We build transport equipment to order for single hospitals. One of them wants its care carts moved by a driverless transport robot that goes under a parked cart, lifts it and carries it through the wards.

1. We expect to build two a year.
2. The carts stay as they are: flat base 190 mm above the floor, 125 mm castors, 400 to 650 mm clear between the castors, base 900 to 1,250 mm long. They have no coupling.
3. It carries a loaded cart of 200 kg. The cart's centre of mass is up to 0.8 m above the floor, and up to 50 mm lengthways and 30 mm sideways off the middle of the base. All castors must clear the floor by at least 25 mm.
4. It must draw a cart sideways out of a parking row and turn on the spot.
5. It travels forwards at 0.9 m/s or more, and takes ramps of 5 % with any of the carts.
6. Running empty, it is at most 1,450 mm long, 800 mm wide and 650 mm high, so that it fits the doors and lifts and staff see over it. It weighs at most 150 kg.
7. It runs from 48 V, as the hospital's chargers do, for 8 hours on a charge.
8. It works among patients and visitors, to ISO 3691-4. Gaps that close on fingers keep the 25 mm of ISO 13854. It must see people on all sides, also with a cart on.
9. If the main supply dies, staff must be able to set the cart down, free it and push the robot away without tools.
10. It works indoors on smooth floors and is wiped with disinfectant every day.
11. Our shop mills, turns, welds, and cuts and folds sheet. Regular suppliers do coating, gear cutting, grinding, printing in plastics, castings, springs, rubber parts and circuit boards.

The designer's answer:

**What the carts ask**

The cart weighs 1,962 N. With the load off centre both ways, the worst case is the shortest cart on closed arms: one rear pad carries 0.737 x 0.655 x 1,962 = 947 N. With the robot's own weight, one rear wheel then sees about 1,580 N. Everything under the cart must pass below 190 mm, so I set the resting pads at 180 mm.

**Two arms instead of one platform**

A fixed platform short enough for the 900 mm cart has its rear pads 667 mm behind the cart's front edge. A 1,250 mm cart can have its centre of mass at 675 mm, which is 8 mm beyond them. A platform long enough for that cart makes the empty robot 1,604 mm long.

I therefore use two arms under a housing that stays in front of the cart. Each arm stretches by 300 mm and moves outward by 98 mm. Closed, they are 360 mm wide under the cart, over the screw heads; spread, 556 mm.

**Fitting a steered wheel under 180 mm**

Mecanum wheels would save the steering, but they run on small rollers that catch in lift sills. I choose four steered, driven wheels with plain 125 x 40 mm polyurethane tyres.

The stack is tight: tyre top at 125 mm, an 8 mm crown gear from 127, a 15 mm slewing ring from 136, the module plate to 159, and the inner beam's roof from 166. Motor, 20:1 reducer, brake and encoder share the wheel's axis. The hub turns within about 140 mm, inside a beam 146 mm wide.

- Drive: a 5 % ramp with 2 % rolling resistance and 0.5 m/s² needs about 380 N, or 5.9 N m a wheel. The motor gives 0.5 x 20 x 0.9 = 9 N m.
- Steering: turning on the spot scrubs the tyre's 30 mm flat, 0.7 x 1,580 N x 7.5 mm = 8.3 N m. A 0.15 N m motor through 46:1 and 88/38 teeth gives 11.5 N m at 72 % efficiency.
- Brakes: 0.5 N m through 20:1 holds 160 N a wheel, 640 N in all. The ramp pulls with 157 N.

**Keeping four wheels on the floor**

The front wheels are sprung. Each hangs on a runner block on an upright rail, so that tyre side forces cannot cock it. Two springs give 82 N/mm together: 285 N empty, 600 N laden, 940 N at the bump stops. The rear plates have only 7 mm above them, so the rear wheels are rigid.

**Moving the arms**

Both arms hang from two size 20 rails under the base plate. Sideways, a rear wheel can push with 27 / 0.0625 = 432 N, up to 925 mm behind the rails. That is 400 N m, or 2.6 kN on each of an arm's four blocks. One Tr16 x 4 screw with right and left threads moves both arms equally; with its motor's friction behind it, it stays where it stops.

For length, a 3 mm steel channel slides on acetal pads inside a closed steel beam. The same 432 N puts 432 x 381 / 168 = 980 N on the pads at the beam's mouth, so three pads share it there.

Both axes are rated at 500 N an arm. An empty rear wheel that drags instead of rolling resists with about 210 N. The width screw needs 1.4 N m for both arms and its geared motor gives about 3.1; the length screw needs 0.7 and gets about 1.

**Lifting**

One motor for all four pads would need a shaft or chain through two sliding joints. Four equal jacks, kept level by their encoders, need only cables. A Tr16 x 4 screw has a lead angle of 5.2 degrees, too close to a friction angle of about 6. Tr16 x 2 has 2.4 and holds without a brake. At 1,000 N it needs 1.1 N m; the 15:1 motor gives about 1.8.

**Housing, supply and people**

Two 24 V, 30 Ah batteries stand low on a 12 mm base plate, with most of the electronics on a shelf behind them. Laser scanners at both front corners and at each arm's tip look all round, the latter from beneath the load. Safety edges guard the closing gap between the arms.

A small 24 V battery and a key switch lower the cart or release the brakes. A handwheel moves the arms through their 98 mm in 24.5 turns. It engages only when pulled out, so it stands still while the motor runs.

**Cables that travel**

Three 6.5 mm cables serve each arm: power, control and Ethernet. They hang in a loop through the base plate, which takes up the width stroke, then run through an energy chain of 50 mm bend radius for the length stroke. A fourth, of 3 mm, goes only as far as the outer beam's safety edges. A slip ring feeds each wheel, so steering has no end stop.

**Making two a year**

No part justifies tooling.

- Plates, forks and brackets are 6061-T6, milled from two sides, or routed where they are large and flat. Inside corners get cutter radii.
- The round hub and jack parts and the buffers' spacers are turned. The axle is 7075-T6.
- Beams are 3 mm S235, laser-cut, folded and welded. Covers are 5052 sheet, laser-cut and most of them folded.
- Gears are hobbed C45. One 38-tooth pinion serves steering and jacks, twelve in all.
- Gear cases, camera bezels and cable holders are printed in PA12, which allows thin tubs with screw columns inside.

Motors, reducers, bearings, rails, lead screws, scanners and drives are bought. The gear motors for steering, lift, length and width share one 42 mm mounting face.

**Order of assembly and service**

Wheel modules and jacks are built on the bench. Rails, nose deck, front modules and scanners go onto the base plate. The carriers run onto the rails, and each complete arm is hung from its carrier on two dowels and four screws. Width drive, side frames, electronics and covers follow. A jack comes out downward from its arm. With the arm stretched and the rear jack out, so does the rear wheel module.

**Check against the brief**

- Cart fit: met. Pads at 180 mm under 190; 360 mm wide in a gap of 400. The arms end 823 mm behind the cart's front edge drawn in, 1,123 mm stretched.
- 200 kg: met by the jacks, by calculation, while all four pads bear: 947 N on the worst, of 1,000 N rated. If one lifts off, it is 0.655 x 1,962 = 1,285 N, within the jack's 1,400 N peak. The beams' stress at full length has still to be worked out. A proof load follows.
- Castor clearance: about 35 mm against 25. That is 180 + 50 - 190 = 40 mm, less about 4 mm for the front springs and 1 mm for the pad rings, which are squeezed down to their metal. The arms' bending still comes off this and is to be tested.
- Sideways and turning: the movements are met, as all four wheels are driven and steer without an end stop; stability is to be tested, since the closed rear track is only 194 mm. Laden, I limit sideways travel to 0.2 m/s closed: 6.4 J of motion, against about 15 J to tip with the load off centre. Spread, it is 0.3 m/s. The cart by itself, on closed pads 194 mm apart, has 4 J of motion against about 7 J to tip off them, which is the thinner margin. Its mass, 67 mm inside the pads and 610 mm above, tips it at 9.81 x 67 / 610 = 1.08 m/s² sideways, and a 0.9 m bend at 1.0 m/s takes 1.11. I therefore limit laden bends to 0.5 m/s², which is 0.67 m/s in that bend.
- Speed: met, 1.0 m/s against 0.9, with the wheels at 153 rpm.
- Ramps: drive and brakes are met, clearance is to be tested. A 5 % crest takes 14 mm of the beams' 20 mm at full length, the sinking front springs about 2 mm more, and the arms' bending must fit into the rest. That rest is about 4 mm, and the bending and the sliders' play have to be worked out before release; if they take more, the beams' floors and jack gear cases must rise.
- Size: met, 1,304 x 707 x 584 mm of 1,450 x 800 x 650, the width over the scanners.
- Mass: 120 kg estimated, to be weighed.
- 48 V: met, by two 24 V batteries in series. I ask the hospital whether its chargers end at 56 V and have the pilot contact that the charging relay needs; if not, the charging circuit must change. Eight hours: missed if it drives laden half the time or more, otherwise to be tested. The batteries are charged to 56 V only, and the 1,270 Wh or so that they then hold give 159 W; controls take some 120 W, so it can drive laden less than half the time. I ask the hospital whether that is enough; if not, the batteries must grow.
- ISO 3691-4: to be tested. The view to all sides is missed with a cart on, since its castors shade part of it to the rear. Where a leg can hide from all four scanners, each side needs one more, and a place from which it sees past the castors has still to be found. Until then, their watch over a cart that comes down, or that the robot drives under, has the same blind spots.
- Finger gap: missed in two places. A cart that is set down leaves 15 mm between its base and the arms, and this cannot grow above these wheels. Carts therefore come down only while the scanners see nobody within reach or, on a dead supply, while one person holds the key switch against its spring, a second stands across the cart, and both see that all hands are clear. The arms pass castors that stand 400 mm apart at (400 - 360) / 2 = 20 mm a side, and beams round these wheels cannot be narrower. The robot therefore drives under a cart only while the scanners see nobody within reach of it, and arms that spread stop 25 mm short of the castors. Both misses stay open: I ask the hospital whether it takes these safeguards in place of the 25 mm; if not, wheels and beams must become smaller. Between the arms, at the pads and at the housing the gap is kept. The outer beams stop 30 mm apart, for 25 mm over the rubber safety edges, which trip at 10 N, and between facing screw heads under the housing; 26 mm would leave 21 and 22 mm there. The lift pads are 40 mm wide and stand out 2 mm round their rams; rings of 72 mm would come down to 5 to 8 mm above the arms. Spacers of 20 mm behind the docking buffers keep a cart 32 mm from the housing's rear panel, for 25 mm at the camera frame and 2 mm for the rubber's give; the buffers alone would leave 12 mm at the panel. The front jacks stand 31 mm behind the cart's front edge, since 20 mm further forward their pads would stand 9 mm out from under it.
- Dead supply: provided for by key switch and handwheel; lowering a full load on 24 V and the force to push the robot away are to be tested. One guard is missed: no switch senses the handwheel and the safety edges are then dead, so the main switch must be off. A switch must cut the width motor's torque when the handwheel is pulled. Its place beside the clutch, a steel ring for it to see on the acetal wheel and its cable to the safety controller have still to be worked out.
- Wiping: the sheet covers are coated, but the front and both sides have open slots; to be tested. The slots need baffles, which aren't in the model yet, and the corner panes another plastic, since alcohol can craze acrylic.

The model that follows has neither the handwheel's switch, the further scanners nor the slots' baffles, and its corner panes are still acrylic. These hold up its release, and so do the sums on the beams' stress and bending and the hospital's answers on the batteries, the chargers and the finger gaps.

design.py (build123d, millimetres) builds the pieces and their assembly, and ends with product, the parts list, where each made piece names the folder of its shop programs. Its other words: bodies: what moves as one, the first standing still; joins: how the copies of a body hold; joints: a tree, each at 0 in the pose drawn; stops: copies that meet at the end of a range; couples: gears, screws, belts and cables; rolls: how it runs on the floor; springs: their two ends; cables: drawn only; order: each copy with the way it comes from, and how far; show: about six seconds of the product at work; along: threaded on before the wire is fixed; carries: the load of its use; yearly: how many are made in a year; spec: the ratings, loads, sizes and flows of such a product; drives: what moves each axis; tools: tool points with their payload. Part 1 of 5:

FILE: design.py
"""Hospital cart transport robot: a housing on a nose box, and two arms that spread, extend and lift a cart."""

import math
from collections import defaultdict

from build123d import *


# Housing
HALF_WIDTH, LENGTH, TOP = 300, 345, 520
CORNER, CORNER_R = 75, 20  # bevel of the front corners, radius of the upper rear ones
HOOD_X, LEDGE_Z, BELLY_Z = 335, 373, 231  # upper rear face, ledge below it, underside over the arms
HOOD_SEAM_X = HOOD_X - CORNER_R - 3
SKIRT_X, SKIRT_Z, BEVEL_Z = 219, 193, 255
PANEL_T, PANEL_R, SEAM = 2, 2, 0.5
TRAY_T, TRAY_R = 3, 4  # lid, shelf and beam caps
BEND, INSIDE = TRAY_T + TRAY_R, HALF_WIDTH - PANEL_T
SIDE_SLOT = (101, 311, 254, 6)  # from, to, height above the floor, width
SIDE_SCREWS = [(93, 367), (181, 367), (334, 362), (334, 257), (93, 507), (294, 507), (249, 444)]
SKIRT_SCREW_X = (110, 181)
SIDE_SEAM = (190, 1)  # at the height of the ledge: front end, width
PANE_Z, PANE_W, PANE_LAP = (376, 506), 78, 6
KNOB_Y, KNOB_Z = 208, 494
SPINDLE_X, SPINDLE_Z = 251, 320
HANDWHEEL_D, HANDWHEEL_L, HANDWHEEL_GAP = 84, 43, 2
LAMP_AT, LAMP_BASE, LAMP_DOME, LAMP_WALL = (62, 198), (72, 14), (48, 64), 2.5
LAMP_PCD, LAMP_BOARD_D, LAMP_BOARD_PITCH = 61, 44, 32
STOP_AT, ANTENNA_AT = (90, 262), (138, 250)
BEZEL, BEZEL_PITCH = (214, 48, 5), 190
CAMERA, CAMERA_PITCH, CAMERA_WALL = (124, 29, 26), 95, 3
REAR_CAMERA_Z, RANGER_Y, RANGER_Z = 351, 265, 283
FRONT_CAMERA_Z, RESET_Y, MAIN_SWITCH_Z, SOCKET_Z = 462, 150, 385, 310
VENT, VENT_Y, VENT_Z, VENT_COUNT, VENT_PITCH = (100, 4), 125, 350, 6, 12
BUTTON_HOLE = 22.5  # IEC 60947-5-1
KEY_SWITCH_AT = (170, HALF_WIDTH, 440)
PANEL_SCREW_Y = (-180, 0, 180)
BASE_Z, BASE_T = 238, 12
DECK_Z = BASE_Z + BASE_T
EDGE_Z = BASE_Z + BASE_T / 2
BASE_WINDOWS = [(24, 124, 55, 125), (24, 124, 175, 218)]  # under each battery
FRAME_T, FRAME_X, FRAME_FOOT_X, LID_SCREW_X = 12, (78, 305), (89, 321), (170, 274)
FRAME_WINDOWS = [(105, 318, 275, 352), (108, 241, 408, 495), (257, 290, 408, 495)]
FRAME_Y = INSIDE - FRAME_T / 2
LID_Z, LID_FRONT, LID_REAR = TOP - TRAY_T, (218, 485), (272, 493)  # flanges: half length, lower edge
SHELF_X, SHELF_Z, SHELF_RIM, SHELF_SCREW_X = 178, 376, 28, (205, 285)
SHELF_TAB = (142, 20)  # tabs for the arms' cable glands: front edge, half width
SHELF_TOP, SHELF_SCREW_Z, HOOD_SCREW_Z, REAR_SCREW_Z = SHELF_Z + TRAY_T, SHELF_Z + 19, 502, 345

# Nose box and scanners
NOSE_X, NOSE_HALF, NOSE_Z = (-53, 129), 205, (18, 223)
NOSE_DECK_T, NOSE_RETURN, NOSE_SIDE_SCREW_X, NOSE_SCREW_Y = 15, 50, (65, 112), (-110, 110)
NOSE_UNDER = NOSE_Z[1] - NOSE_DECK_T
SPACER, SPACER_X, SPACER_Y = (116, 30), (22, 112), 150
NOSE_CABLE_X, NOSE_CABLE_D, SCANNER_CABLE_D = 38, 40, 22
SCANNER, SCANNER_HOOD = (103, 107, 38), (88, 42)
SCANNER_AT, SCANNER_TOP, SCANNER_TURN = (-35, -284), 212, 45
SCANNER_SIDE_HOLES, SCANNER_BASE_HOLES = [(-14, -19), (30, -19)], [(20, -36), (20, 36)]
BRACKET_T, BRACKET_CHEEK, BRACKET_SUNK = 12, 5, 6
BRACKET_SCREWS = [(82, 84), (100, 68)]  # in the scanner's frame
SCANNER_PLUG, SCANNER_CABLE_AT = (8, 30, 14), (92, -44)  # in the scanner's frame

# Arms; y counts from the arm's middle
ARM_Y, FINGER_GAP = 97, 26  # closed, the arms stand 30 apart, for a finger's gap over safety edges and screw heads (ISO 13854 asks 25)
WIDTH_STROKE, LENGTH_STROKE, LIFT_STROKE = 98, 300, 50
BEAM_T, BEAM_R, BEAM_GAP = 3, 3, 3
OUTER_X, OUTER_HALF, OUTER_Z = (140, 1005), 82, (20, 175)
INNER_X = (487, 1200)
OUTER_IN = OUTER_HALF - BEAM_T
INNER_HALF = OUTER_IN - BEAM_GAP
INNER_IN = INNER_HALF - BEAM_T
INSERT_HALF = INNER_IN - 0.2  # plates that stand in the folded and coated inner beam
INNER_Z = (OUTER_Z[0] + BEAM_T + BEAM_GAP, OUTER_Z[1] - BEAM_T - BEAM_GAP)
ROOF_Z = INNER_Z[1] - BEAM_T
DOUBLER_X, DOUBLER_HALF, DOUBLER_T, DOUBLER_WINDOW = 157, 70, BEAM_T + BEAM_GAP, (195, 330, 50)
FLOOR_NOTCH = (820, 56)
CAP_SCREWS, CAP_FLANGE = [(188, 160), (188, 143), (152, 107), (164, 107)], 60
WALL_X, WALL_T, WALL_SCREWS = 459, 24, [(465, 107), (477, 107)]
WALL_Y, WALL_POST, WALL_LEAD_IN = (-OUTER_IN, 71), (-62, -40), 1  # it lies on one side wall and on the floor only
WALL_FLOOR_SCREWS = [(WALL_X + WALL_T / 2, y) for y in (-66, -36, 50)]
ARM_CABLE_X, ARM_CABLE_D, CABLE_SLOT, GLAND_BORE, GLAND_HOLE, GLAND_ROOM, GROMMET_D = 161, 6.5, 20, 16, 25.5, 37, 15
BULKHEAD_X, BULKHEAD_T, BULKHEAD_SCREW_Z, BULKHEAD_WINDOW = (489, 657), 20, (60, 130), (-32, 16, 45, 140)
PAN_END, PAN_T, PAN_SCREW_Y = 757, 3, (-22, 10)
PAN_TOP = INNER_Z[0] + PAN_T
SLIDER_HEAD, SLIDER_STUD, SLIDER_PLAY, SLIDER_Y, ROOF_SLIDER_Y = 18, 8, 0.4, 65, 60
SIDE_SLIDER_Z, SLIDER_PITCH = (38, 153), 22  # next to floor and roof, which tie the outer beam's walls
LENGTH_AXIS, LENGTH_SWITCH_AT = (-54, 76), (-51, 120)
EDGE_X, EDGE, EDGE_HEIGHTS = (205, OUTER_X[1]), (19, 4.8), {-1: (45, 159), 1: (75, 138)}  # safety edges between the arms, low for a foot and high for a hand
TIP_EDGE_X, TIP_EDGE_Z = (OUTER_X[1] + FINGER_GAP, INNER_X[1] - 4), 152
FRONT_JACK_X, PAD_D, PAD_Z, PAD_T, RING_BORE, RING_T = 408, 40, 173, 4, 30, 3  # the pads are hardly wider than the rams
REAR_JACK_X, TIP_X, TIP_Z, TIP_SCANNER_X = 1044, 1086, (84, 130), 1137  # the scanner lies 11 behind the steel tip
NODE_BOARD, NODE_PITCH, NODE_AT, NODE_Z, STANDOFF_L = (90, 56), (80, 46), (572, -10), 85, 10
BOARD_T, BOARD_R = 1.6, 3
CHAIN, CHAIN_R, CHAIN_Y, CHAIN_END_X = (32, 15), 50, 42, 527  # energy chain: outside width and height, bend, lane, moving end
CHAIN_LANE, CHAIN_ROOM = 7.2, 3  # inside it is 25 x 10, of which three cables with a tenth of play take 21.6
CHAIN_Z = (PAN_TOP + CHAIN[1] / 2, PAN_TOP + CHAIN[1] / 2 + 2 * CHAIN_R)
HOLDER_W, HOLDER_T, HOLDER_PITCH = CHAIN[0] + 23, 5, CHAIN[0] + 13
WALL_Z = (OUTER_Z[0] + BEAM_T, CHAIN_Z[1] - CHAIN[1] / 2)

# Wheel module; z counts from the floor
FRONT_WHEEL, REAR_WHEEL_X = (38, 129), 880
WHEEL_D, TYRE_W, RIM_D, RIM_PCD = 125, 40, 106, 98
AXLE_Z = WHEEL_D / 2
HUB_BEARING, HUB_SEATS, HUB_FLOAT = (70, 90, 10), (-17, 9), 0.15  # 6814; places along the axle; end play of the inner rings
ROTOR_BEARING, ROTOR_BALL, ROTOR_SEATS = (8, 16, 5), 2, (-1, 31)  # 688
WAVE_WASHER, WAVE_ROOM, WAVE_FREE = (12, 15.7, 0.2), 1, 1.5  # behind the sliding outer ring in the fork: bore, outside, thickness; fitted and free height
AXLE_END, AXLE_COLLAR, AXLE_PCD, MOTOR_BORE = 30, 74, 61, 50
STATOR, ROTOR, SHAFT_ENDS, SHAFT_END_D = (30, 6, 28), (12, 29, 9, 25), (-14, 57), 6
REDUCER_RATIO, OUTPUT_D, OUTPUT_FACE, OUTPUT_PCD = 20, 36, -35, 24
FORK_R, FORK_FACES, BRAKE_POCKET, BRAKE_D, BRAKE_FACES, BRAKE_PCD = 40, (28, 52), 48, 37, (40, 53, 59), 29
FORK_HEAD, FORK_SCREWS, FORK_DOWELS = 32, [(x, y) for x in (-20, 20) for y in (34, 46)], [(-27, 40), (27, 40)]
BRAKE_CAP, LEAD_R, LEAD_HOLE, FORK_CHANNEL, HUB_SOCKET = (72, 55, 64), 21, 6.8, 18, (38, 53, 15)
MODULE, CROWN_TEETH, PINION_TEETH, BACKLASH = 1.5, 88, 38, 0.1
CROWN_Z, CROWN_T, CROWN_LAND = 127, 8, 60
CROWN_GROOVE, CROWN_WINDOW = (10, 129), (-10.5, 10.5, 37, 58, 4.2)  # width and floor of the leads' groove; their plug's way down to the fork
PINION_FACES, PINION_HUB = (7, 16, 24), 22  # from the motor's face
STEER_X = -MODULE * (CROWN_TEETH + PINION_TEETH) / 2
STEER_Z = CROWN_Z - PINION_FACES[0]
SLEW, SLEW_Z, SLEW_SPLIT, SLEW_PCD = (35, 95, 15), CROWN_Z + CROWN_T + 1, 63, (45, 83)
CASE_BORE, CASE_WALL, CASE_LIP, CASE_GAP, CASE_PCD = 137, 2.5, 124, 0.5, 154  # steering gear case
PINION_ROOM = MODULE * (PINION_TEETH + 2) + 2
SADDLE_X, SADDLE_HALF, MOUNT_T = (STEER_X - PINION_ROOM / 2 - 2, STEER_X + 23), 42, 6
PLATE_X, PLATE_Z, PLATE_SIDE_X = (SADDLE_X[0], CASE_BORE / 2 + CASE_WALL), (149, 159), (-90, -30, 30)
PLATE_PAD, PLATE_PAD_PITCH = (20, 8), (112, 132)  # the inner beam's roof rests on these
SERVO, SERVO_AT, SERVO_SCREW_X, SERVO_LEAD_X, SERVO_PLUG_Z, SOCKET_DEPTH = (40, 22, 60), (-100, -59), (-99, -86), -111, 105, 3
SLIP_D, SLIP_HEAD, SLIP_STUB, SLIP_LUG = 30, (-3, 12, 8, 6), 14, 10  # head: from and to in x, half width, height
STAY, STAY_PITCH = (-9, 21, 26), 42

# Front suspension, in the wheel module's frame. A runner block on an upright rail takes the tyre's moments.
# Two springs, 82 N/mm together, carry 285 N empty and 600 N laden: the skirt then stands 14 above the floor, and the bump stops meet at 940 N.
BUMP, REBOUND = 8, 3
SPRING_D, SPRING_WIRE, SPRING_COILS, SPRING_FREE, SPRING_Y, SPRING_SEAT = 26, 4, 6, 52.5, 60, 2
SPRING_Z = (PLATE_Z[1] - SPRING_SEAT, NOSE_UNDER - SPRING_SEAT)
GUIDE_X, GUIDE_Y, GUIDE_Z, GUIDE_L, GUIDE_BLOCK_Z = -116, 65.5, 30, 150, 85
POST, POST_HEAD, POST_PITCH = (18, 36), (66, 16), (50, 20)
HANGER_T, HANGER_HEAD, HANGER_PITCH, FRONT_PLATE_HALF, STOP_T = 14, (28, 24), (14, 24), 76, 6

# Gear motors, lead screws (Tr16 x 4, jacks Tr16 x 2, ISO 2904) and their bearings
MOTOR_D, MOTOR_PILOT, MOTOR_PCD, MOTOR_SHAFT, PLUG_R, FLAT = 42, 28, 35, 8, 33, 0.5
FLAT_MOTOR_L, ENCODER_L, CONTROLLER_L = 27, 13, 28
GEAR_MOTORS = {"Steering motor": (46, 52, ENCODER_L), "Width motor": (26, 52, ENCODER_L),  # ratio, lengths of the gearhead and of what stands behind the motor
               "Screw motor": (15, 52, CONTROLLER_L), "Length motor": (8, 40, CONTROLLER_L)}
MOTOR_L = {name: gearhead + FLAT_MOTOR_L + tail for name, (_, gearhead, tail) in GEAR_MOTORS.items()}
MOTOR_PLUG_Z = {name: 12 - length for name, length in MOTOR_L.items()}
KEY, KEY_TOP, KEYWAY_TOP = (2, 14), 4.8, 5  # DIN 6885 A 2 x 2 x 14; heights above the axis
SCREW_D, LEAD, SCREW_BEARING, BEARING_LIP = 16, 4, (12, 28, 12), 24  # 3001, double row
LIFT_LEAD = 2  # a lead angle of 2.4 degrees, which holds the cart without a brake, also when shaken
NUT_D, NUT_FLANGE, NUT_PITCH, CIRCLIP = 26, 6, 40, (11.5, 15.5, 1)  # DIN 471 12 x 1
SHOULDER, NUT_FLOAT = (5, 16, 5), (0.4, 0.1)  # shoulder screws on which a flange nut floats, across and along
LANTERN_D, LANTERN_L, LANTERN_SUNK, SPIGOT, COUPLING = 44, 42, 9, 2, (20, -30, -4)
JACK_BASE_Z, JACK_BASE_T, JACK_HALF, JACK_SPAN = 45, 18, 34, MODULE * PINION_TEETH
BARREL_D, BARREL_BORE, BARREL_PCD, RAM_D, RAM_BUSH, WIPER, RAM_NUT_L, RAM_FOOT, RAM_POINT = 62, 38, 51, 36, (40, 30), (42, 4), 24, 4, 4.4
BARREL_Z = JACK_BASE_Z + JACK_BASE_T
RAM_Z, KEY_Z, KEY_SLOT, HOME_SWITCH_Z, JACK_SCREW_TOP = BARREL_Z + 3, 76, 8.7, 72, 141
SWITCH_GAP, SWITCH_L, SWITCH_TURN, BARREL_TURN = 1.3, 22, 135, 22.5  # the barrel's lower screws lie between its slot and its switch
SAFETY_SWITCH, TARGET_GAP, TARGET = (12, 45), 2, (6, 16)  # it is sure of steel to 3.2, and sees the head of a countersunk steel screw

# Width axis
RAIL_X, RAIL, RAIL_L, RAIL_PITCH, RAIL_SUNK = (195, 315), (20, 17.5), 550, 60, 8.5  # size 20 profile rail; the rear one is the datum
RAIL_DOWEL_Y = (-210, 0, 210)
BLOCK_ROOM = 0.3  # in front of a rear block, whose width is not a fit
BLOCK, BLOCK_HOLES, BLOCK_Y = (44, 77.5, 30), (32, 36), 39  # two blocks on each rail take an arm's turning moment in sideways travel
CARRIER_X, CARRIER_TOP, CARRIER_HALF, CARRIER_LUG, CARRIER_RIB = (DOUBLER_X, 357), BASE_Z - BLOCK[2], 78, 11, (5, 4)  # spread, it stays 25 from the side panel
CARRIER_SCREWS, CARRIER_DOWELS = [(x, s * y) for x, y in ((165, 50), (349, 62)) for s in (-1, 1)], [(165, -30), (349, 42)]
BUFFER, BUFFER_SPACER, BUFFER_Z = (15, 15), 20, 198  # a cart docks against these, 32 behind the housing: a finger's gap at the camera's frame, and 2 for the rubber's give
YOKE_Y, YOKE_T, YOKE_W, YOKE_FOOT, YOKE_PITCH = 17, 20, (32, 38), (66, 60), (55, 34)
FOOT, FOOT_PITCH, STAND_TOP = (78, 16), 62, SPINDLE_Z + 27
PILLOW_Y, PILLOW_W = (161, -282), 43  # outer faces of the two pillow blocks
SPREAD_SWITCH_Z = 282
SPREAD_SWITCH_AT = (SPINDLE_X, YOKE_Y + YOKE_T + WIDTH_STROKE + TARGET_GAP, SPREAD_SWITCH_Z)

# Handwheel clutch; z runs outward from the near pillow block. The handwheel's sleeve runs in a housing that stands still, and a spring keeps it
# clear of the width screw. Pulled out, its hexagon takes the screw's; a push or a knock cannot engage it
CLUTCH_HEX, CLUTCH_PLAY, CLUTCH_CORNERS, CLUTCH_NECK = 10, 0.2, 11.5, 9
CLUTCH_L, CLUTCH_GAP = 6, 2  # length of the sleeve's hexagon, and the room at each of its ends
CLUTCH_PULL = CLUTCH_L + CLUTCH_GAP
CLUTCH_HEX_Z = (CLUTCH_GAP + CLUTCH_PULL, CLUTCH_GAP + 2 * CLUTCH_PULL)
CLUTCH_FLANGE, CLUTCH_PILOT, CLUTCH_NOSE, CLUTCH_BORES, CLUTCH_HOLE = 14, 1.8, (28, 42), (25, 22), 31  # the pilot ends short of the bearing; hole in the side panel
SLEEVE_D, SLEEVE_PLAY, SLEEVE_BORE, SLEEVE_COLLAR, SLEEVE_END = 17, 0.06, 12.5, (24, 3), 57
SLEEVE_CIRCLIP, SLEEVE_GROOVE = (16.2, 21, 1), 1.1  # DIN 471 17 x 1
CLUTCH_SPRING_D, CLUTCH_WIRE, CLUTCH_COILS, CLUTCH_FREE, CLUTCH_SPRING_Z = 21, 1.4, 4, 30, (CLUTCH_GAP + SLEEVE_COLLAR[1], 27)
DOG_SCREW, DOG, DOG_HOLE, DOG_Z = (6, 20), (4, 3), 4.3, 50  # ISO 4028; its point stands in a hole of the sleeve
HANDWHEEL_Z = HALF_WIDTH + HANDWHEEL_GAP + PILLOW_Y[1]

# Electrics
BATTERY, BATTERY_AT, BATTERY_PITCH = (127, 180, 190), (74, 135), (70, 198)
COMPUTER, COMPUTER_AT, COMPUTER_PITCH = (135, 108, 58), (255, -208), (70, 122)
POWER_BOARD, POWER_PITCH, POWER_AT = (120, 120), (110, 110), (250, -78)
RESCUE, RESCUE_AT, RESCUE_PITCH = (110, 72, 55), (251, -198), (70, 86)
CHOPPER, CHOPPER_AT, CHOPPER_PITCH = (100, 50, 30), (251, 244), (70, 62)
RELAY, RELAY_AT, RELAY_PITCH, WIDTH_SERVO_AT = (34, 34, 40), (95, 0), (14, 44), (162, 230)
DIN_X, DIN_Y, DIN_RAIL, DIN_SCREW_Y = 255, (-14, 278), (35, 27, 7.5), (-9, 273)  # EN 60715 TS35
DIN_UNITS = {"Network switch": (30, 100, 75), "Safety controller": (68, 100, 100), "Converter": (40, 110, 95), "Contactor": (45, 80, 85), "Main fuse": (27, 80, 65),
             "Converter fuse": (8.2, 64, 52), "Charging fuse": (8.2, 64, 52)}
POWER_PLUGS = {"near arm": (-45, -40), "near front": (-45, -20), "far front": (-45, 0), "far arm": (-45, 20), "width": (-45, 40), "plus": (42, 46), "minus": (42, 27),
               "converter": (47, 10), "computer": (47, -4), "safety": (47, -17), "lamps": (47, -30), "brakes": (47, -43), "rescue": (12, -50), "tap": (-7, -51), "chopper": (14, 8)}
NODE_PLUGS = {"b": (-27, 11), "d": (-10, 11), "a": (8, 11), "c": (27, 11), "sensor": (22, -14)}
IMU_AT, IMU, IMU_PITCH = (158, 0), (30, 44, 14), 34

# Fasteners: pitch, clearance hole, cap head. Screws and lock nuts in arms, wheel modules, jacks and drives are set with medium thread locker.
PITCH = {3: 0.5, 4: 0.7, 5: 0.8, 6: 1, 8: 1.25, 12: 1.75}
CLEAR = {3: 3.4, 4: 4.5, 5: 5.5, 6: 6.6, 8: 9}
HEAD = {3: 5.5, 4: 7, 5: 8.5, 6: 10, 8: 13}
COUNTERBORE = {3: 6.5, 4: 8, 5: 10, 6: 11, 8: 15}
HEX_KEY = {3: 2.5, 4: 3, 5: 4, 6: 5, 8: 6}
CLINCH_HOLE, STANDOFF_HOLE, LEAD_IN, SLIP, TIGHT = 5.4, 4.2, 0.5, 0.04, 0.02
DOWEL_FLOAT = 0.5  # each way, in the slot for the second dowel of a pair
K5, H7, BUSH_GRIP = 0.005, 0.01, 0.04  # oversize of a small bearing's journal, of the seat in which one slides, and of a polymer bush
ROTOR_SEAT, SLIDING_SEAT, SCREW_SEAT = ROTOR_BEARING[1] - TIGHT / 2, ROTOR_BEARING[1] + H7, SCREW_BEARING[1] - TIGHT / 2

X, Y, Z = Vector(1, 0, 0), Vector(0, 1, 0), Vector(0, 0, 1)
ABOVE = (Align.CENTER, Align.CENTER, Align.MIN)
BELOW = (Align.CENTER, Align.CENTER, Align.MAX)
SIDES = (-1, 1)


# Sketches and features that many pieces share

def outline(*corners):
    """A face through (x, y) corners; a third number rounds that corner."""
    with BuildSketch() as sketch:
        Polygon(*[c[:2] for c in corners], align=None)
        for x, y, radius in [c for c in corners if len(c) == 3 and c[2]]:
            fillet(sketch.vertices().sort_by_distance((x, y, 0))[0], radius)
    return sketch.sketch


def window(x0, x1, y0, y1, radius=0):
    return outline((x0, y0, radius), (x1, y0, radius), (x1, y1, radius), (x0, y1, radius))


def both_sides(*corners):
    """Corners on the +y side, followed by their mirror images."""
    return [*corners, *[(c[0], -c[1], *c[2:]) for c in reversed(corners)]]


def folded(path, thickness, radius):
    """Section of a folded sheet: the path is its outside and turns left at every bend."""
    spots = [Vector(*p) for p in path]
    normals = [Z.cross(b - a).normalized() for a, b in zip(spots, spots[1:])]
    mitres = [normals[0], *[(a + b) / (1 + a.dot(b)) for a, b in zip(normals, normals[1:])], normals[-1]]
    bent = [0 < k < len(path) - 1 for k in range(len(path))]
    outside = [(p.X, p.Y, (radius + thickness) * b) for p, b in zip(spots, bent)]
    inside = [(*tuple(p + m * thickness)[:2], radius * b) for p, m, b in zip(spots, mitres, bent)]
    return outline(*outside, *reversed(inside))


def slab(face, start, end, plane=Plane.XY, mode=Mode.ADD):
    extrude(plane.offset(start) * face, end - start, dir=plane.z_dir, mode=mode)


def turned(*corners):
    """Revolves (diameter, z) corners about z; a third number chamfers that corner, or rounds it if negative."""
    with BuildSketch(Plane.XZ) as section:
        Polygon(*[(c[0] / 2, c[1]) for c in corners], align=None)
        for d, z, edge in [c for c in corners if len(c) == 3]:
            (chamfer if edge > 0 else fillet)(section.vertices().sort_by_distance((d / 2, z, 0))[0], abs(edge))
    revolve(section.sketch, Axis.Z)


def sleeve(bore, outside, z0, z1):
    turned((bore, z0), (outside, z0), (outside, z1), (bore, z1))


def facing(spot, way):
    return Location(Plane(spot, z_dir=way))


def circle(diameter, z, count=4, start=45, x=0):
    return [Vector(x, 0, z) + X.rotate(Axis.Z, start + 360 * k / count) * diameter / 2 for k in range(count)]


def grid(pitch, z, centre=(0, 0)):
    return [Vector(centre[0] + i * pitch[0] / 2, centre[1] + j * pitch[1] / 2, z) for i in SIDES for j in SIDES]


def level(spots, z):
    return [Vector(*tuple(p)[:2], z) for p in spots]


def across(spots, y):
    return [Vector(x, y, z) for x, z in spots]


def drill(spots, out, diameter, depth):
    """Holes that enter at the spots of a face whose normal is out."""
    with Locations(*[facing(p, out) for p in spots]):
        Cylinder(diameter / 2, depth, align=BELOW, mode=Mode.SUBTRACT)


def tap(spots, out, size, depth):
    """Blind threads, with the core hole three pitches deeper."""
    drill(spots, out, size, depth)
    drill(spots, out, round(size - PITCH[size] + 0.01, 1), depth + 3 * PITCH[size])


def ream(spots, out, diameter, depth):
    """Blind holes for pins, which end in the drill's point."""
    drill(spots, out, diameter, depth)
    with Locations(*[facing(Vector(p) - out * depth, out) for p in spots]):
        Cone(0, diameter / 2, 0.3 * diameter, align=BELOW, mode=Mode.SUBTRACT)


def dowel_slot(spots, z):
    """Centres of the ends of the slot for a pair's second dowel; it points at the first."""
    first, second = level(spots, z)
    return [second + (second - first).normalized() * s * DOWEL_FLOAT for s in SIDES]


def dowel_holes(spots, diameter, z0, z1):
    """A round hole and a slot, which go onto two dowels that are pressed into another piece."""
    drill(level(spots[:1], z1), Z, diameter, z1 - z0)
    with BuildSketch() as sketch:
        SlotCenterPoint(spots[1], dowel_slot(spots, 0)[1], diameter + SLIP)
    slab(sketch.sketch, z0, z1, mode=Mode.SUBTRACT)


def counterbore(spots, out, size, sunk, depth):
    drill(spots, out, CLEAR[size], depth)
    drill(spots, out, COUNTERBORE[size], sunk)


def cone(spots, out, mouth, depth):
    with Locations(*[facing(p, out) for p in spots]):
        Cone(mouth / 2 - depth, mouth / 2, depth, align=BELOW, mode=Mode.SUBTRACT)


def countersink(spots, out, size, depth):
    """For ISO 10642 heads."""
    drill(spots, out, CLEAR[size], depth)
    cone(spots, out, 2.24 * size, (2.24 * size - CLEAR[size]) / 2)


def target_seat(spot, out, depth):
    """A countersunk thread for the steel screw that an inductive switch sees."""
    head = 2.24 * TARGET[0]
    drill([spot], out, TARGET[0], depth)
    cone([spot], out, head, (head - TARGET[0]) / 2)


def seat(spots, out, diameter, depth):
    """A bore with a lead-in."""
    drill(spots, out, diameter, depth)
    cone(spots, out, diameter + 2 * LEAD_IN, LEAD_IN)


def flat(diameter, z0, z1, mode=Mode.SUBTRACT):
    """The flat of a shaft or of its hub, on the +x side."""
    slab(window(diameter / 2 - FLAT, diameter / 2 + 1, -diameter / 2, diameter / 2), z0, z1, mode=mode)


def key(middle):
    """The parallel key in a shaft of MOTOR_SHAFT, on the +x side."""
    with BuildSketch() as sketch:
        with Locations((0, middle)):
            SlotOverall(KEY[1], KEY[0] - SLIP / 2, rotation=90)
    slab(sketch.sketch, 0, KEY_TOP, Plane.YZ)


def keyway(z0, z1):
    slab(window(0, KEYWAY_TOP, -KEY[0] / 2, KEY[0] / 2), z0, z1, mode=Mode.SUBTRACT)


def gear_face(teeth):
    """Involute spur gear, 20 degrees, with a tooth on +x."""
    pitch, pressure = MODULE * teeth / 2, math.radians(20)
    base, root, tip = pitch * math.cos(pressure), pitch - 1.25 * MODULE, pitch + MODULE

    def flank(radius, tooth, side):
        roll = math.acos(min(base / radius, 1))
        half = (math.pi * MODULE / 2 - BACKLASH) / (2 * pitch) + math.tan(pressure) - pressure - math.tan(roll) + roll
        angle = 2 * math.pi * tooth / teeth + side * half
        return radius * math.cos(angle), radius * math.sin(angle)

    with BuildSketch() as sketch:
        with BuildLine():
            for k in range(teeth):
                for side in SIDES:
                    ThreePointArc(*[flank(r, k, side) for r in (root, pitch, tip)])
                Line(flank(tip, k, -1), flank(tip, k, 1))
                Line(flank(root, k, 1), flank(root, (k + 1) % teeth, -1))
        make_face()
    return sketch.sketch


# Hub drive; z runs along the axle and y up

def make_wheel_rim():
    outside, width = HUB_BEARING[1] - TIGHT, HUB_BEARING[2]
    half, shoulder = TYRE_W / 2, HUB_BEARING[1] - 4
    with BuildPart() as rim:
        turned((outside, -half, LEAD_IN), (RIM_D, -half, LEAD_IN), (RIM_D, half, 1), (outside, half, LEAD_IN), (outside, HUB_SEATS[1]),
               (shoulder, HUB_SEATS[1]), (shoulder, HUB_SEATS[0] + width), (outside, HUB_SEATS[0] + width))
        tap(circle(RIM_PCD, -half), -Z, 4, 12)
    return rim.part


def make_wheel_cap():
    face, pilot, dish, room, back = -TYRE_W / 2, HUB_BEARING[1] - SLIP - TIGHT, 86, 78, OUTPUT_FACE - 5
    with BuildPart() as cap:
        turned((0, back), (dish, back, 2), (dish, face - 6), (RIM_D, face - 6, LEAD_IN), (RIM_D, face), (pilot, face), (pilot, HUB_SEATS[0], LEAD_IN),
               (dish - 1, HUB_SEATS[0]), (dish - 1, face), (room, face - 3.5), (room, OUTPUT_FACE + 1.5), (OUTPUT_D + SLIP, OUTPUT_FACE + 1.5, LEAD_IN),
               (OUTPUT_D + SLIP, OUTPUT_FACE), (0, OUTPUT_FACE))
        drill([(0, 0, back)], -Z, 14, 5)
        drill(circle(OUTPUT_PCD, back), -Z, CLEAR[4], 5)
        drill(circle(RIM_PCD, face - 6), -Z, CLEAR[4], 6)
    return cap.part


def make_axle():
    """The bearings' outer rings turn and are pressed; the inner rings stand still and slide on."""
    journal, start, shoulder = HUB_BEARING[0] - SLIP, HUB_SEATS[0], HUB_SEATS[1] + HUB_BEARING[2] + HUB_FLOAT
    pocket, hole, web = ROTOR_SEAT, ROTOR_BEARING[1] - 2, ROTOR_SEATS[0] + ROTOR_BEARING[2]
    with BuildPart() as axle:
        turned((MOTOR_BORE, start, LEAD_IN), (journal, start, LEAD_IN), (journal, shoulder), (AXLE_COLLAR - SLIP, shoulder), (AXLE_COLLAR - SLIP, AXLE_END, LEAD_IN),
               (MOTOR_BORE, AXLE_END, LEAD_IN), (MOTOR_BORE, STATOR[1]), (MOTOR_BORE - 4, STATOR[1]), (MOTOR_BORE - 4, web), (pocket, web, LEAD_IN),
               (pocket, ROTOR_SEATS[0]), (hole, ROTOR_SEATS[0]), (hole, ROTOR_SEATS[0] - 2), (MOTOR_BORE, ROTOR_SEATS[0] - 2))
        tap(circle(AXLE_PCD, start), -Z, 4, 9)
        tap(circle(AXLE_PCD, AXLE_END), Z, 5, 12)
    return axle.part


def make_hub_spacer():
    """Takes the push from one inner ring to the other as the wheel goes onto its axle."""
    bore, start, end = HUB_BEARING[0] + 0.2, HUB_SEATS[0] + HUB_BEARING[2], HUB_SEATS[1]
    with BuildPart() as spacer:
        turned((bore, start, LEAD_IN), (AXLE_COLLAR + 1, start), (AXLE_COLLAR + 1, end), (bore, end, LEAD_IN))
    return spacer.part


def make_rotor_shaft():
    journal, end, body = ROTOR_BEARING[0] + K5, SHAFT_END_D - SLIP / 2, ROTOR[0] - SLIP
    front, rear = (ROTOR_SEATS[0], ROTOR_SEATS[0] + ROTOR_BEARING[2]), (ROTOR_SEATS[1], ROTOR_SEATS[1] + ROTOR_BEARING[2])
    with BuildPart() as shaft:
        turned((0, SHAFT_ENDS[0]), (end, SHAFT_ENDS[0], LEAD_IN), (end, front[0]), (journal, front[0], 0.3), (journal, front[1]), (journal + 2, front[1]),
               (journal + 2, ROTOR[2] - 1), (body, ROTOR[2] - 1, LEAD_IN), (body, ROTOR[3]), (body + 2, ROTOR[3]), (body + 2, ROTOR[3] + 3), (journal + 2, ROTOR[3] + 3),
               (journal + 2, rear[0]), (journal, rear[0]), (journal, rear[1], 0.3), (end, rear[1]), (end, SHAFT_ENDS[1], LEAD_IN), (0, SHAFT_ENDS[1]))
        flat(SHAFT_END_D, SHAFT_ENDS[0], front[0] - 2)
        flat(SHAFT_END_D, rear[1] + 3, SHAFT_ENDS[1])
    return shaft.part


def make_fork():
    head, (inner, outer) = CROWN_Z - AXLE_Z, FORK_FACES
    with BuildPart() as fork:
        with BuildSketch(Plane.XY.offset(inner)):
            Circle(FORK_R)
            add(outline((FORK_R, 0), (FORK_R, head - FORK_R), (FORK_HEAD, head), (-FORK_HEAD, head), (-FORK_R, head - FORK_R), (-FORK_R, 0)))
        extrude(amount=outer - inner)
        seat([(0, 0, inner)], -Z, AXLE_COLLAR, AXLE_END - inner)
        seat([(0, 0, AXLE_END)], -Z, SLIDING_SEAT, ROTOR_SEATS[1] + ROTOR_BEARING[2] + WAVE_ROOM - AXLE_END)
        seat([(0, 0, outer)], Z, BRAKE_POCKET, outer - BRAKE_FACES[0])
        drill([(0, 0, outer)], Z, ROTOR_BEARING[1] - 2, outer - inner)
        drill([(0, LEAD_R, BRAKE_FACES[0])], Z, LEAD_HOLE, BRAKE_FACES[0] - inner)
        drill(circle(AXLE_PCD, outer), Z, CLEAR[5], outer - inner)
        drill(circle(BRAKE_PCD, outer, 2, 0), Z, 3, outer - inner)
        slab(window(-FORK_CHANNEL / 2, FORK_CHANNEL / 2, 0, head), BRAKE_FACES[0], outer, mode=Mode.SUBTRACT)  # for the leads and their socket
        tap([(x, head, z) for x, z in FORK_SCREWS], Y, 5, 11)
        ream([(x, head, z) for x, z in FORK_DOWELS], Y, 4 - TIGHT, 9)
    return fork.part


def make_brake_cap():
    (flange, shoulder, end), face, pilot = BRAKE_CAP, FORK_FACES[1], BRAKE_POCKET - 0.5
    with BuildPart() as cap:
        turned((pilot - 2.5, face - 2), (pilot, face - 2, 0.3), (pilot, face), (flange, face), (flange, shoulder, LEAD_IN), (50, shoulder), (50, end, 1), (0, end),
               (0, end - 2), (pilot - 2.5, end - 2))
        drill(circle(AXLE_PCD, shoulder), Z, CLEAR[5], shoulder - face)
    return cap.part


def make_hub_socket():
    """Socket of the hub's leads, with the slip ring's plug in it."""
    (low, high, depth), half = HUB_SOCKET, FORK_CHANNEL / 2 - 0.2
    with BuildPart() as socket:
        slab(window(-half, half, low, high, 1), BRAKE_FACES[0], BRAKE_FACES[0] + depth)
        slab(window(-2, 2, low + 6, high), BRAKE_FACES[0] + depth, BRAKE_FACES[0] + depth + 2)  # latch
    return socket.part


def make_tyre():
    with BuildPart() as tyre:
        turned((RIM_D + SLIP, -TYRE_W / 2), (WHEEL_D, -TYRE_W / 2, -5), (WHEEL_D, TYRE_W / 2, -5), (RIM_D + SLIP, TYRE_W / 2))
    return tyre.part


def make_ring(bearing, outer, ball=0):
    """One ring of a ball bearing, standing on z = 0."""
    bore, outside, width = bearing
    split = bore + 0.32 * (outside - bore)
    with BuildPart() as ring:
        if outer:
            turned((split + 0.4, 0), (outside, 0, 0.3), (outside, width, 0.3), (split + 0.4, width))
        else:
            turned((bore, 0, 0.3), (split, 0), (split, width), (bore, width, 0.3))
        if ball:
            with Locations((0, 0, width / 2)):
                Torus((bore + outside) / 4, ball / 2 + (0 if outer else 0.05), mode=Mode.ADD if outer else Mode.SUBTRACT)
    return ring.part


def make_wave_washer():
    """Three waves, at their free height about z = 0."""
    bore, outside, thickness = WAVE_WASHER
    swing = (WAVE_FREE - thickness) / 2
    with BuildPart() as washer:
        with BuildLine() as rims:
            for diameter in (bore, outside):
                Spline(*[p + Z * swing * math.cos(k * math.pi / 4) for k, p in enumerate(circle(diameter, -thickness / 2, 24, 0))], periodic=True)
        add(Solid.extrude(Face.make_surface_from_curves(*rims.edges()), Z * thickness))
    return washer.part


def make_stator():
    with BuildPart() as stator:
        turned((STATOR[0], STATOR[1]), (MOTOR_BORE - SLIP, STATOR[1], LEAD_IN), (MOTOR_BORE - SLIP, STATOR[2], LEAD_IN), (STATOR[0], STATOR[2]))
    return stator.part


def make_rotor():
    with BuildPart() as rotor:
        turned((ROTOR[0], ROTOR[2]), (ROTOR[1], ROTOR[2]), (ROTOR[1], ROTOR[3]), (ROTOR[0], ROTOR[3], LEAD_IN))
    return rotor.part


def make_reducer_case():
    face, body = HUB_SEATS[0], MOTOR_BORE - SLIP
    with BuildPart() as case:
        turned((14.2, -4), (body, -4, LEAD_IN), (body, face), (AXLE_COLLAR, face), (AXLE_COLLAR, face - 5), (body, face - 5), (body, OUTPUT_FACE + 3, 1),
               (OUTPUT_D + 0.2, OUTPUT_FACE + 3), (OUTPUT_D + 0.2, -16), (14.2, -16))
        drill(circle(AXLE_PCD, face), Z, CLEAR[4], 5)
    return case.part


def make_reducer_output():
    with BuildPart() as output:
        turned((0, OUTPUT_FACE), (OUTPUT_D, OUTPUT_FACE, 0.3), (OUTPUT_D, -16.1), (0, -16.1))
        drill(circle(OUTPUT_PCD, OUTPUT_FACE), -Z, 4, 10)
    return output.part


def make_shaft_hub(outside, z0, z1):
    """Sun gear, brake disc or encoder magnet: a hub whose bore takes the rotor shaft's flat."""
    with BuildPart() as hub:
        sleeve(SHAFT_END_D, outside, z0, z1)
        flat(SHAFT_END_D + SLIP, z0, z1, Mode.ADD)
    return hub.part


def make_brake():
    with BuildPart() as brake:
        sleeve(16.2, BRAKE_D, *BRAKE_FACES[:2])
        drill(circle(BRAKE_PCD, BRAKE_FACES[1], 2, 0), Z, CLEAR[3], BRAKE_FACES[1] - BRAKE_FACES[0])
    return brake.part


def make_encoder():
    _, start, end = BRAKE_FACES
    with BuildPart() as encoder:
        turned((12.2, start), (BRAKE_D, start), (BRAKE_D, end), (0, end), (0, end - 1.5), (12.2, end - 1.5))
        drill(circle(BRAKE_PCD, end, 2, 0), Z, CLEAR[3], end - start)
    return encoder.part


# Steering and suspension

def make_crown_gear():
    """The slip ring's leads are laid from above into a groove whose floor shields them from the tyre, and bedded in silicone."""
    top, pilot = CROWN_Z + CROWN_T, SLEW[0] - SLIP
    width, floor = CROWN_GROOVE
    with BuildPart() as crown:
        slab(gear_face(CROWN_TEETH), CROWN_Z, top)
        turned((0, top), (CROWN_LAND, top), (CROWN_LAND, SLEW_Z), (pilot, SLEW_Z), (pilot, SLEW_Z + 4, LEAD_IN), (0, SLEW_Z + 4))
        seat([(0, 0, SLEW_Z + 4)], Z, SLIP_STUB, SLEW_Z + 4 - CROWN_Z)
        drill(circle(SLEW_PCD[0], SLEW_Z), Z, 4, SLEW_Z - CROWN_Z)
        counterbore(level(FORK_SCREWS, top), Z, 5, 5, CROWN_T)
        dowel_holes(FORK_DOWELS, 4, CROWN_Z, top)
        slab(window(-width / 2, width / 2, 0, CROWN_WINDOW[2] + width), floor, SLEW_Z + 4, mode=Mode.SUBTRACT)
        slab(window(*CROWN_WINDOW), CROWN_Z, top, mode=Mode.SUBTRACT)
    return crown.part


def make_pinion():
    start, shoulder, end = PINION_FACES
    with BuildPart() as pinion:
        slab(gear_face(PINION_TEETH), start, shoulder)
        turned((0, shoulder), (PINION_HUB, shoulder), (PINION_HUB, end, LEAD_IN), (0, end))
        fillet([e for e in pinion.edges().filter_by(GeomType.CIRCLE) if e.is_closed and e.center().Z == shoulder], 1)
        seat([(0, 0, start)], -Z, MOTOR_SHAFT, end - start)
        keyway(start, end)
        drill([(PINION_HUB / 2, 0, (shoulder + end) / 2)], X, 4, PINION_HUB / 2)
    return pinion.part


SADDLE_SCREWS = [(STEER_X, s * (SADDLE_HALF + PINION_ROOM / 2) / 2) for s in SIDES]
SERVO_SCREWS = [(x, SERVO_AT[1]) for x in SERVO_SCREW_X]
PLATE_SCREWS = [(x, sum(PLATE_Z) / 2) for x in PLATE_SIDE_X]
CASE_SCREWS = [*circle(CASE_PCD, PLATE_Z[0], 2, 60), *circle(CASE_PCD, PLATE_Z[0], 2, 120)]
SPRING_SPOTS = [(0, s * SPRING_Y) for s in SIDES]
HANGER_X, POST_X = GUIDE_X + BLOCK[2], GUIDE_X - POST[0] / 2
HANGER_SCREWS = grid(HANGER_PITCH, PLATE_Z[0], (HANGER_X + HANGER_HEAD[0] / 2, GUIDE_Y))
POST_SCREWS = grid(POST_PITCH, NOSE_UNDER - POST_HEAD[1], (POST_X, GUIDE_Y))
STOP_SCREWS = [(POST_X, GUIDE_Y + s * POST_PITCH[1] / 2) for s in SIDES]
GUIDE_RAIL, GUIDE_BLOCK = (Location(Plane((GUIDE_X, GUIDE_Y, z), x_dir=Y, z_dir=-X)) for z in (GUIDE_Z + GUIDE_L / 2, GUIDE_BLOCK_Z))
CABLE_DROP = (-54, SERVO_AT[1])


def placed(place, spots):
    return [(place * Pos(p)).position for p in spots]


def rail_screws(length):
    count = int((length - RAIL[0]) // RAIL_PITCH) + 1
    return [(0, (k - (count - 1) / 2) * RAIL_PITCH, 0) for k in range(count)]


def steering_seats():
    """What front and rear plate share: the slewing ring's seat, and holes for slip ring, saddle, gear case and servo drive."""
    bottom, top = PLATE_Z
    recess = SLEW_Z + SLEW[2] - bottom
    seat([(0, 0, bottom)], -Z, SLEW[1] + SLIP, recess)
    drill([(0, 0, bottom)], -Z, SLEW_SPLIT + 4, recess + 1)
    drill([(0, 0, top)], Z, SLIP_D + 0.5, top - bottom)
    drill([*circle(SLEW_PCD[1], top), *level(SADDLE_SCREWS, top)], Z, CLEAR[5], top - bottom)
    drill(level(SERVO_SCREWS, top), Z, CLEAR[4], top - bottom)
    drill([*circle(STAY_PITCH, top, 2, 90), *level(CASE_SCREWS, top)], Z, 3, top - bottom)
    slab(window(SERVO_LEAD_X - 7, SERVO_LEAD_X + 7, SERVO_AT[1] - 8, SERVO_AT[1] + 20, 4.2), bottom, top, mode=Mode.SUBTRACT)  # for the wheel's plug


def make_module_plate():
    with BuildPart() as plate:
        slab(window(*PLATE_X, -INSERT_HALF, INSERT_HALF, 6), *PLATE_Z)
        with BuildSketch(Plane.XY.offset(PLATE_Z[1])):
            with GridLocations(*PLATE_PAD_PITCH, 2, 2):
                SlotOverall(*PLATE_PAD)
        extrude(amount=ROOF_Z - PLATE_Z[1])
        steering_seats()
        for side in SIDES:
            tap(across(PLATE_SCREWS, side * INSERT_HALF), Y * side, 4, 9)
    return plate.part


def make_front_module_plate():
    """Cut back at its own post and at that of the other module."""
    (inner, outer), half, ear, waist = PLATE_X, FRONT_PLATE_HALF, GUIDE_Y + BLOCK[0] / 2, SADDLE_HALF + 3
    back, (x, y) = SERVO_LEAD_X - 10, CABLE_DROP
    with BuildPart() as plate:
        slab(outline((outer, -half, 6), (outer, half, 6), (HANGER_X + 46, half, 9), (HANGER_X + 30, ear, 3), (HANGER_X - 6, ear, 3), (HANGER_X - 6, waist, 8.2),
                     (inner, waist, 6), (inner, -25, 6), (back, -waist, 9), (back, -half, 3)), *PLATE_Z)
        slab(window(x - 7, x + 7, -half - 7, y + 6, 6), *PLATE_Z, mode=Mode.SUBTRACT)  # cable way
        steering_seats()
        drill(level(SPRING_SPOTS, PLATE_Z[1]), Z, SPRING_D + 1, SPRING_SEAT)
        drill(HANGER_SCREWS, -Z, CLEAR[6], PLATE_Z[1] - PLATE_Z[0])
    return plate.part


def make_steering_gear_case():
    """A grease tray round the crown gear; its lip runs close under the teeth, and the saddle shuts its neck."""
    top, lip, neck = PLATE_Z[0], CROWN_Z - CASE_GAP, SADDLE_X[1] + 0.3
    with BuildPart() as case:
        with BuildSketch(Plane.XY.offset(lip - CASE_WALL)):
            Circle(CASE_BORE / 2 + CASE_WALL)
            add(window(neck, 0, -PINION_ROOM / 2 - CASE_WALL, PINION_ROOM / 2 + CASE_WALL))
        extrude(amount=top - lip + CASE_WALL)
        with BuildSketch(Plane.XY.offset(top)):
            for spot in CASE_SCREWS:
                SlotCenterPoint((0, 0), (spot.X, spot.Y), 10)
        extrude(amount=-CASE_WALL)
        drill([(0, 0, top)], Z, CASE_BORE, top - lip)
        slab(window(neck, 0, -PINION_ROOM / 2, PINION_ROOM / 2), lip, top, mode=Mode.SUBTRACT)
        drill([(0, 0, lip)], Z, CASE_LIP, CASE_WALL)
        drill(CASE_SCREWS, Z, CLEAR[3], CASE_WALL)
    return case.part


def motor_seat(x, z, out):
    """Pilot and screw holes for a gear motor, in a floor whose far face lies at z."""
    seat([Vector(x, 0, z) - out * MOUNT_T], -out, MOTOR_PILOT + SLIP, SPIGOT + 0.5)
    drill([(x, 0, z)], out, 20, MOUNT_T)
    countersink(circle(MOTOR_PCD, z, x=x), out, 4, MOUNT_T)

def make_motor_saddle():
    """Carries the steering motor, and is the pinion's part of the gear case."""
    with BuildPart() as saddle:
        slab(outline(*both_sides((SADDLE_X[0], SADDLE_HALF, 30), (SADDLE_X[1], SADDLE_HALF, 3))), STEER_Z, PLATE_Z[0])
        with BuildSketch(Plane.XY.offset(PLATE_Z[0])):
            SlotCenterPoint((SADDLE_X[1], 0), (STEER_X, 0), PINION_ROOM)
        extrude(amount=STEER_Z + MOUNT_T - PLATE_Z[0], mode=Mode.SUBTRACT)
        motor_seat(STEER_X, STEER_Z + MOUNT_T, Z)
        tap(level(SADDLE_SCREWS, PLATE_Z[0]), Z, 5, 12)
    return saddle.part


def make_suspension_post():
    (thick, width), (head, depth) = POST, POST_HEAD
    half = [(thick / 2, GUIDE_Z), (thick / 2, NOSE_UNDER - depth, 6.5), (head / 2, NOSE_UNDER - depth, 2), (head / 2, NOSE_UNDER)]
    with BuildPart() as post:
        slab(outline(*[(POST_X + s * c[0], *c[1:]) for s in (1, -1) for c in half[::s]]), -GUIDE_Y - width / 2, -GUIDE_Y + width / 2, Plane.XZ)
        drill(POST_SCREWS, -Z, CLEAR[6], depth)
        drill(placed(GUIDE_RAIL, rail_screws(GUIDE_L)), X, 5, thick)
        tap(level(STOP_SCREWS, GUIDE_Z), -Z, 6, 12)
    return post.part


def make_module_hanger():
    """Joins the front plate to its runner block; its foot lands on the rebound stop."""
    (reach, depth), top, foot = HANGER_HEAD, PLATE_Z[0], GUIDE_Z + REBOUND
    with BuildPart() as hanger:
        slab(outline((HANGER_X, foot), (HANGER_X + HANGER_T, foot), (HANGER_X + HANGER_T, top - depth, 6.5), (HANGER_X + reach, top - depth, 2), (HANGER_X + reach, top), (HANGER_X, top)),
             -GUIDE_Y - BLOCK[0] / 2, -GUIDE_Y + BLOCK[0] / 2, Plane.XZ)
        drill(placed(GUIDE_BLOCK, grid(BLOCK_HOLES, -BLOCK[2])), -X, CLEAR[5], HANGER_T)
        tap(HANGER_SCREWS, Z, 6, 17)
    return hanger.part


def make_rebound_stop():
    with BuildPart() as stop:
        slab(window(GUIDE_X - POST[0] - 2, HANGER_X + HANGER_T, GUIDE_Y - POST[1] / 2 - 2, GUIDE_Y + POST[1] / 2 + 2, 4), GUIDE_Z - STOP_T, GUIDE_Z)
        drill(level(STOP_SCREWS, GUIDE_Z), Z, CLEAR[6], STOP_T)
    return stop.part


def make_bump_stop():
    """Stands in its spring, which presses its collar against the deck."""
    peg, tip, stud = SPRING_D - 2 * SPRING_WIRE - 1, SPRING_Z[0] + BUMP, SLIDER_STUD + 0.08
    with BuildPart() as stop:
        turned((0, tip), (peg, tip, 1.5), (peg, SPRING_Z[1]), (SPRING_D, SPRING_Z[1]), (SPRING_D, NOSE_UNDER), (stud, NOSE_UNDER), (stud, NOSE_UNDER + 8, LEAD_IN), (0, NOSE_UNDER + 8))
    return stop.part


def make_wheel_spring():
    with BuildPart() as spring:
        sleeve(SPRING_D - 2 * SPRING_WIRE, SPRING_D, 0, SPRING_Z[1] - SPRING_Z[0])
    return spring.part


def make_bush(bore, outside, z0, z1):
    with BuildPart() as bush:
        turned((bore, z0, 0.3), (outside, z0, 0.3), (outside, z1), (bore, z1, 0.3))
    return bush.part


def make_slewing_ring(outer):
    bore, outside, height = SLEW
    with BuildPart() as ring:
        if outer:
            turned((SLEW_SPLIT + 0.2, SLEW_Z), (outside, SLEW_Z, LEAD_IN), (outside, SLEW_Z + height, LEAD_IN), (SLEW_SPLIT + 0.2, SLEW_Z + height))
            drill(circle(SLEW_PCD[1], SLEW_Z), -Z, 5, height)
        else:
            turned((bore, SLEW_Z, LEAD_IN), (SLEW_SPLIT, SLEW_Z), (SLEW_SPLIT, SLEW_Z + height), (bore, SLEW_Z + height, LEAD_IN))
            counterbore(circle(SLEW_PCD[0], SLEW_Z + height), Z, 4, 4.5, height)
    return ring.part


def make_slip_ring():
    """It has no flange, so slewing ring and plate pass over it; its leads leave the head's short side, and stand up inside its circle meanwhile."""
    (start, end, half, height), top = SLIP_HEAD, PLATE_Z[1]
    with BuildPart() as capsule:
        turned((SLIP_STUB + 0.2, SLEW_Z + 5), (SLIP_D, SLEW_Z + 5), (SLIP_D, top, LEAD_IN), (0, top), (0, top - 2), (SLIP_STUB + 0.2, top - 2))
        slab(window(start, end, -half, half, 1), top, top + height)
    return capsule.part


def make_slip_ring_rotor():
    """The outlet of its leads lies in the crown gear's groove, which drives it."""
    half, floor, top = CROWN_GROOVE[0] / 2 - 0.15, CROWN_GROOVE[1], PLATE_Z[1] - 2.1
    with BuildPart() as rotor:
        turned((0, CROWN_Z + 0.5), (SLIP_STUB - SLIP, CROWN_Z + 0.5, LEAD_IN), (SLIP_STUB - SLIP, top), (0, top))
        slab(window(-half, half, 0, SLIP_LUG, 1), floor, SLEW_Z)
    return rotor.part


def make_slip_ring_stay():
    """Keeps the capsule down and from turning, and lets it float on its own bearings."""
    (start, end, half), (_, back, flats, _), top = STAY, SLIP_HEAD, PLATE_Z[1]
    with BuildPart() as stay:
        slab(outline(*both_sides((end, half, 3), (start, half, 3), (start, flats + 0.2, 1), (back + 0.2, flats + 0.2))), top, top + PANEL_T)
        drill(circle(STAY_PITCH, top, 2, 90), -Z, CLEAR[3], PANEL_T)
    return stay.part


def make_servo_drive():
    with BuildPart() as drive:
        with Locations((*SERVO_AT, PLATE_Z[0])):
            Box(*SERVO, align=BELOW)
        fillet(drive.edges().filter_by(Axis.Z), 3)
        drill(level(SERVO_SCREWS, PLATE_Z[0]), Z, 4, 9)
        # Sockets: supply at both ends, the gear motor at the side, the wheel on top
        with Locations(*[(SERVO_AT[0] + s * SERVO[0] / 2, SERVO_AT[1], SERVO_PLUG_Z) for s in SIDES]):
            Box(2 * SOCKET_DEPTH, 12, 24, mode=Mode.SUBTRACT)
        with Locations((STEER_X, SERVO_AT[1] + SERVO[1] / 2, SERVO_PLUG_Z)):
            Box(16, 2 * SOCKET_DEPTH, 10, mode=Mode.SUBTRACT)
        with Locations((SERVO_LEAD_X, SERVO_AT[1], PLATE_Z[0])):
            Box(12, 15, 2 * SOCKET_DEPTH, mode=Mode.SUBTRACT)
    return drive.part


def make_gear_motor(name):
    """Planetary gearhead, flat brushless motor, and encoder or controller; its face is z = 0, its plug on +x."""
    end, joint = -MOTOR_L[name], -GEAR_MOTORS[name][1]
    with BuildPart() as case:
        turned((0, end), (MOTOR_D, end, 1.5), (MOTOR_D, joint - 2), (MOTOR_D - 3, joint - 2), (MOTOR_D - 3, joint), (MOTOR_D, joint), (MOTOR_D, 0, LEAD_IN), (MOTOR_PILOT, 0),
               (MOTOR_PILOT, SPIGOT, 0.3), (MOTOR_SHAFT + 0.1, SPIGOT), (MOTOR_SHAFT + 0.1, -20), (0, -20))
        with Locations(facing((0, 0, MOTOR_PLUG_Z[name]), X)):
            Cylinder(6, PLUG_R, align=ABOVE)
        drill(circle(MOTOR_PCD, 0), Z, 4, 9)
    return case.part


def make_motor_shaft():
    with BuildPart() as shaft:
        turned((0, -19.9), (MOTOR_SHAFT - SLIP / 2, -19.9), (MOTOR_SHAFT - SLIP / 2, PINION_FACES[2], LEAD_IN), (0, PINION_FACES[2]))
        key(PINION_FACES[1])
    return shaft.part


# Jack

JACK_MOTOR_Z = JACK_BASE_Z + MOUNT_T
JACK_BEARING_Z = BARREL_Z - SPIGOT - SCREW_BEARING[2]
JOURNAL = SCREW_BEARING[0] + K5
JACK_OUTLINE = (-JACK_SPAN - JACK_HALF, JACK_HALF, -JACK_HALF, JACK_HALF)
JACK_CASE_SCREWS, JACK_CASE_SEAT = [(-JACK_SPAN / 2, s * (JACK_HALF - 6.5)) for s in SIDES], JACK_BASE_Z - 8
BUSH_Z = (ROOF_Z - WIPER[1] - RAM_BUSH[1], ROOF_Z - WIPER[1])
SWITCH_WAY = X.rotate(Axis.Z, SWITCH_TURN)


def make_jack_base():
    with BuildPart() as base:
        slab(window(*JACK_OUTLINE, 9), JACK_BASE_Z, BARREL_Z)
        slab(window(-JACK_SPAN - 40, -JACK_SPAN + 24, -2 * JACK_HALF, 2 * JACK_HALF), JACK_MOTOR_Z, BARREL_Z, mode=Mode.SUBTRACT)
        motor_seat(-JACK_SPAN, JACK_BASE_Z, -Z)
        seat([(0, 0, BARREL_Z)], Z, SCREW_SEAT, BARREL_Z - JACK_BEARING_Z)
        drill([(0, 0, BARREL_Z)], Z, BEARING_LIP, JACK_BASE_T)
        counterbore(circle(BARREL_PCD, JACK_BASE_Z, start=BARREL_TURN), -Z, 5, 10, JACK_BASE_T)
        tap(level(JACK_CASE_SCREWS, JACK_BASE_Z), -Z, 4, 10)
    return base.part


def make_jack_gear_case():
    """A grease tub under the gear pair; the front one also shuts the hatch in the beam's floor."""
    bottom = OUTER_Z[0] + CASE_GAP
    with BuildPart() as case:
        slab(window(*JACK_OUTLINE, 9), bottom, JACK_BASE_Z)
        with BuildSketch(Plane.XY.offset(JACK_BASE_Z)):
            add(window(*JACK_OUTLINE, 9))
            offset(amount=-CASE_WALL)
            with Locations(*JACK_CASE_SCREWS):
                Circle(6.5, mode=Mode.SUBTRACT)
        extrude(amount=bottom + CASE_WALL - JACK_BASE_Z, mode=Mode.SUBTRACT)
        counterbore(level(JACK_CASE_SCREWS, bottom), -Z, 4, JACK_CASE_SEAT - bottom, JACK_BASE_Z - bottom)
    return case.part


def make_jack_barrel():
    pilot, bush, wiper = SCREW_BEARING[1] - SLIP, RAM_BUSH[0], WIPER[0]
    with BuildPart() as barrel:
        turned((BEARING_LIP, BARREL_Z - SPIGOT), (pilot, BARREL_Z - SPIGOT, 0.3), (pilot, BARREL_Z), (BARREL_D, BARREL_Z, LEAD_IN), (BARREL_D, ROOF_Z, LEAD_IN),
               (wiper, ROOF_Z, 0.3), (wiper, BUSH_Z[1]), (bush, BUSH_Z[1], 0.3), (bush, BUSH_Z[0]), (BARREL_BORE, BUSH_Z[0]), (BARREL_BORE, RAM_Z), (BEARING_LIP, RAM_Z))
        tap(circle(BARREL_PCD, BARREL_Z, start=BARREL_TURN), -Z, 5, 14)
        tap(circle(BARREL_PCD, ROOF_Z), Z, 5, 12)
        with BuildSketch(Plane.YZ):  # the guide screw's head runs here and stops at the ends
            with Locations((0, KEY_Z + LIFT_STROKE / 2)):
                SlotOverall(LIFT_STROKE + HEAD[5], KEY_SLOT, rotation=90)
        extrude(amount=BARREL_D, mode=Mode.SUBTRACT)
        drill([SWITCH_WAY * BARREL_D / 2 + Z * HOME_SWITCH_Z], SWITCH_WAY, 8, BARREL_D / 2)
    return barrel.part
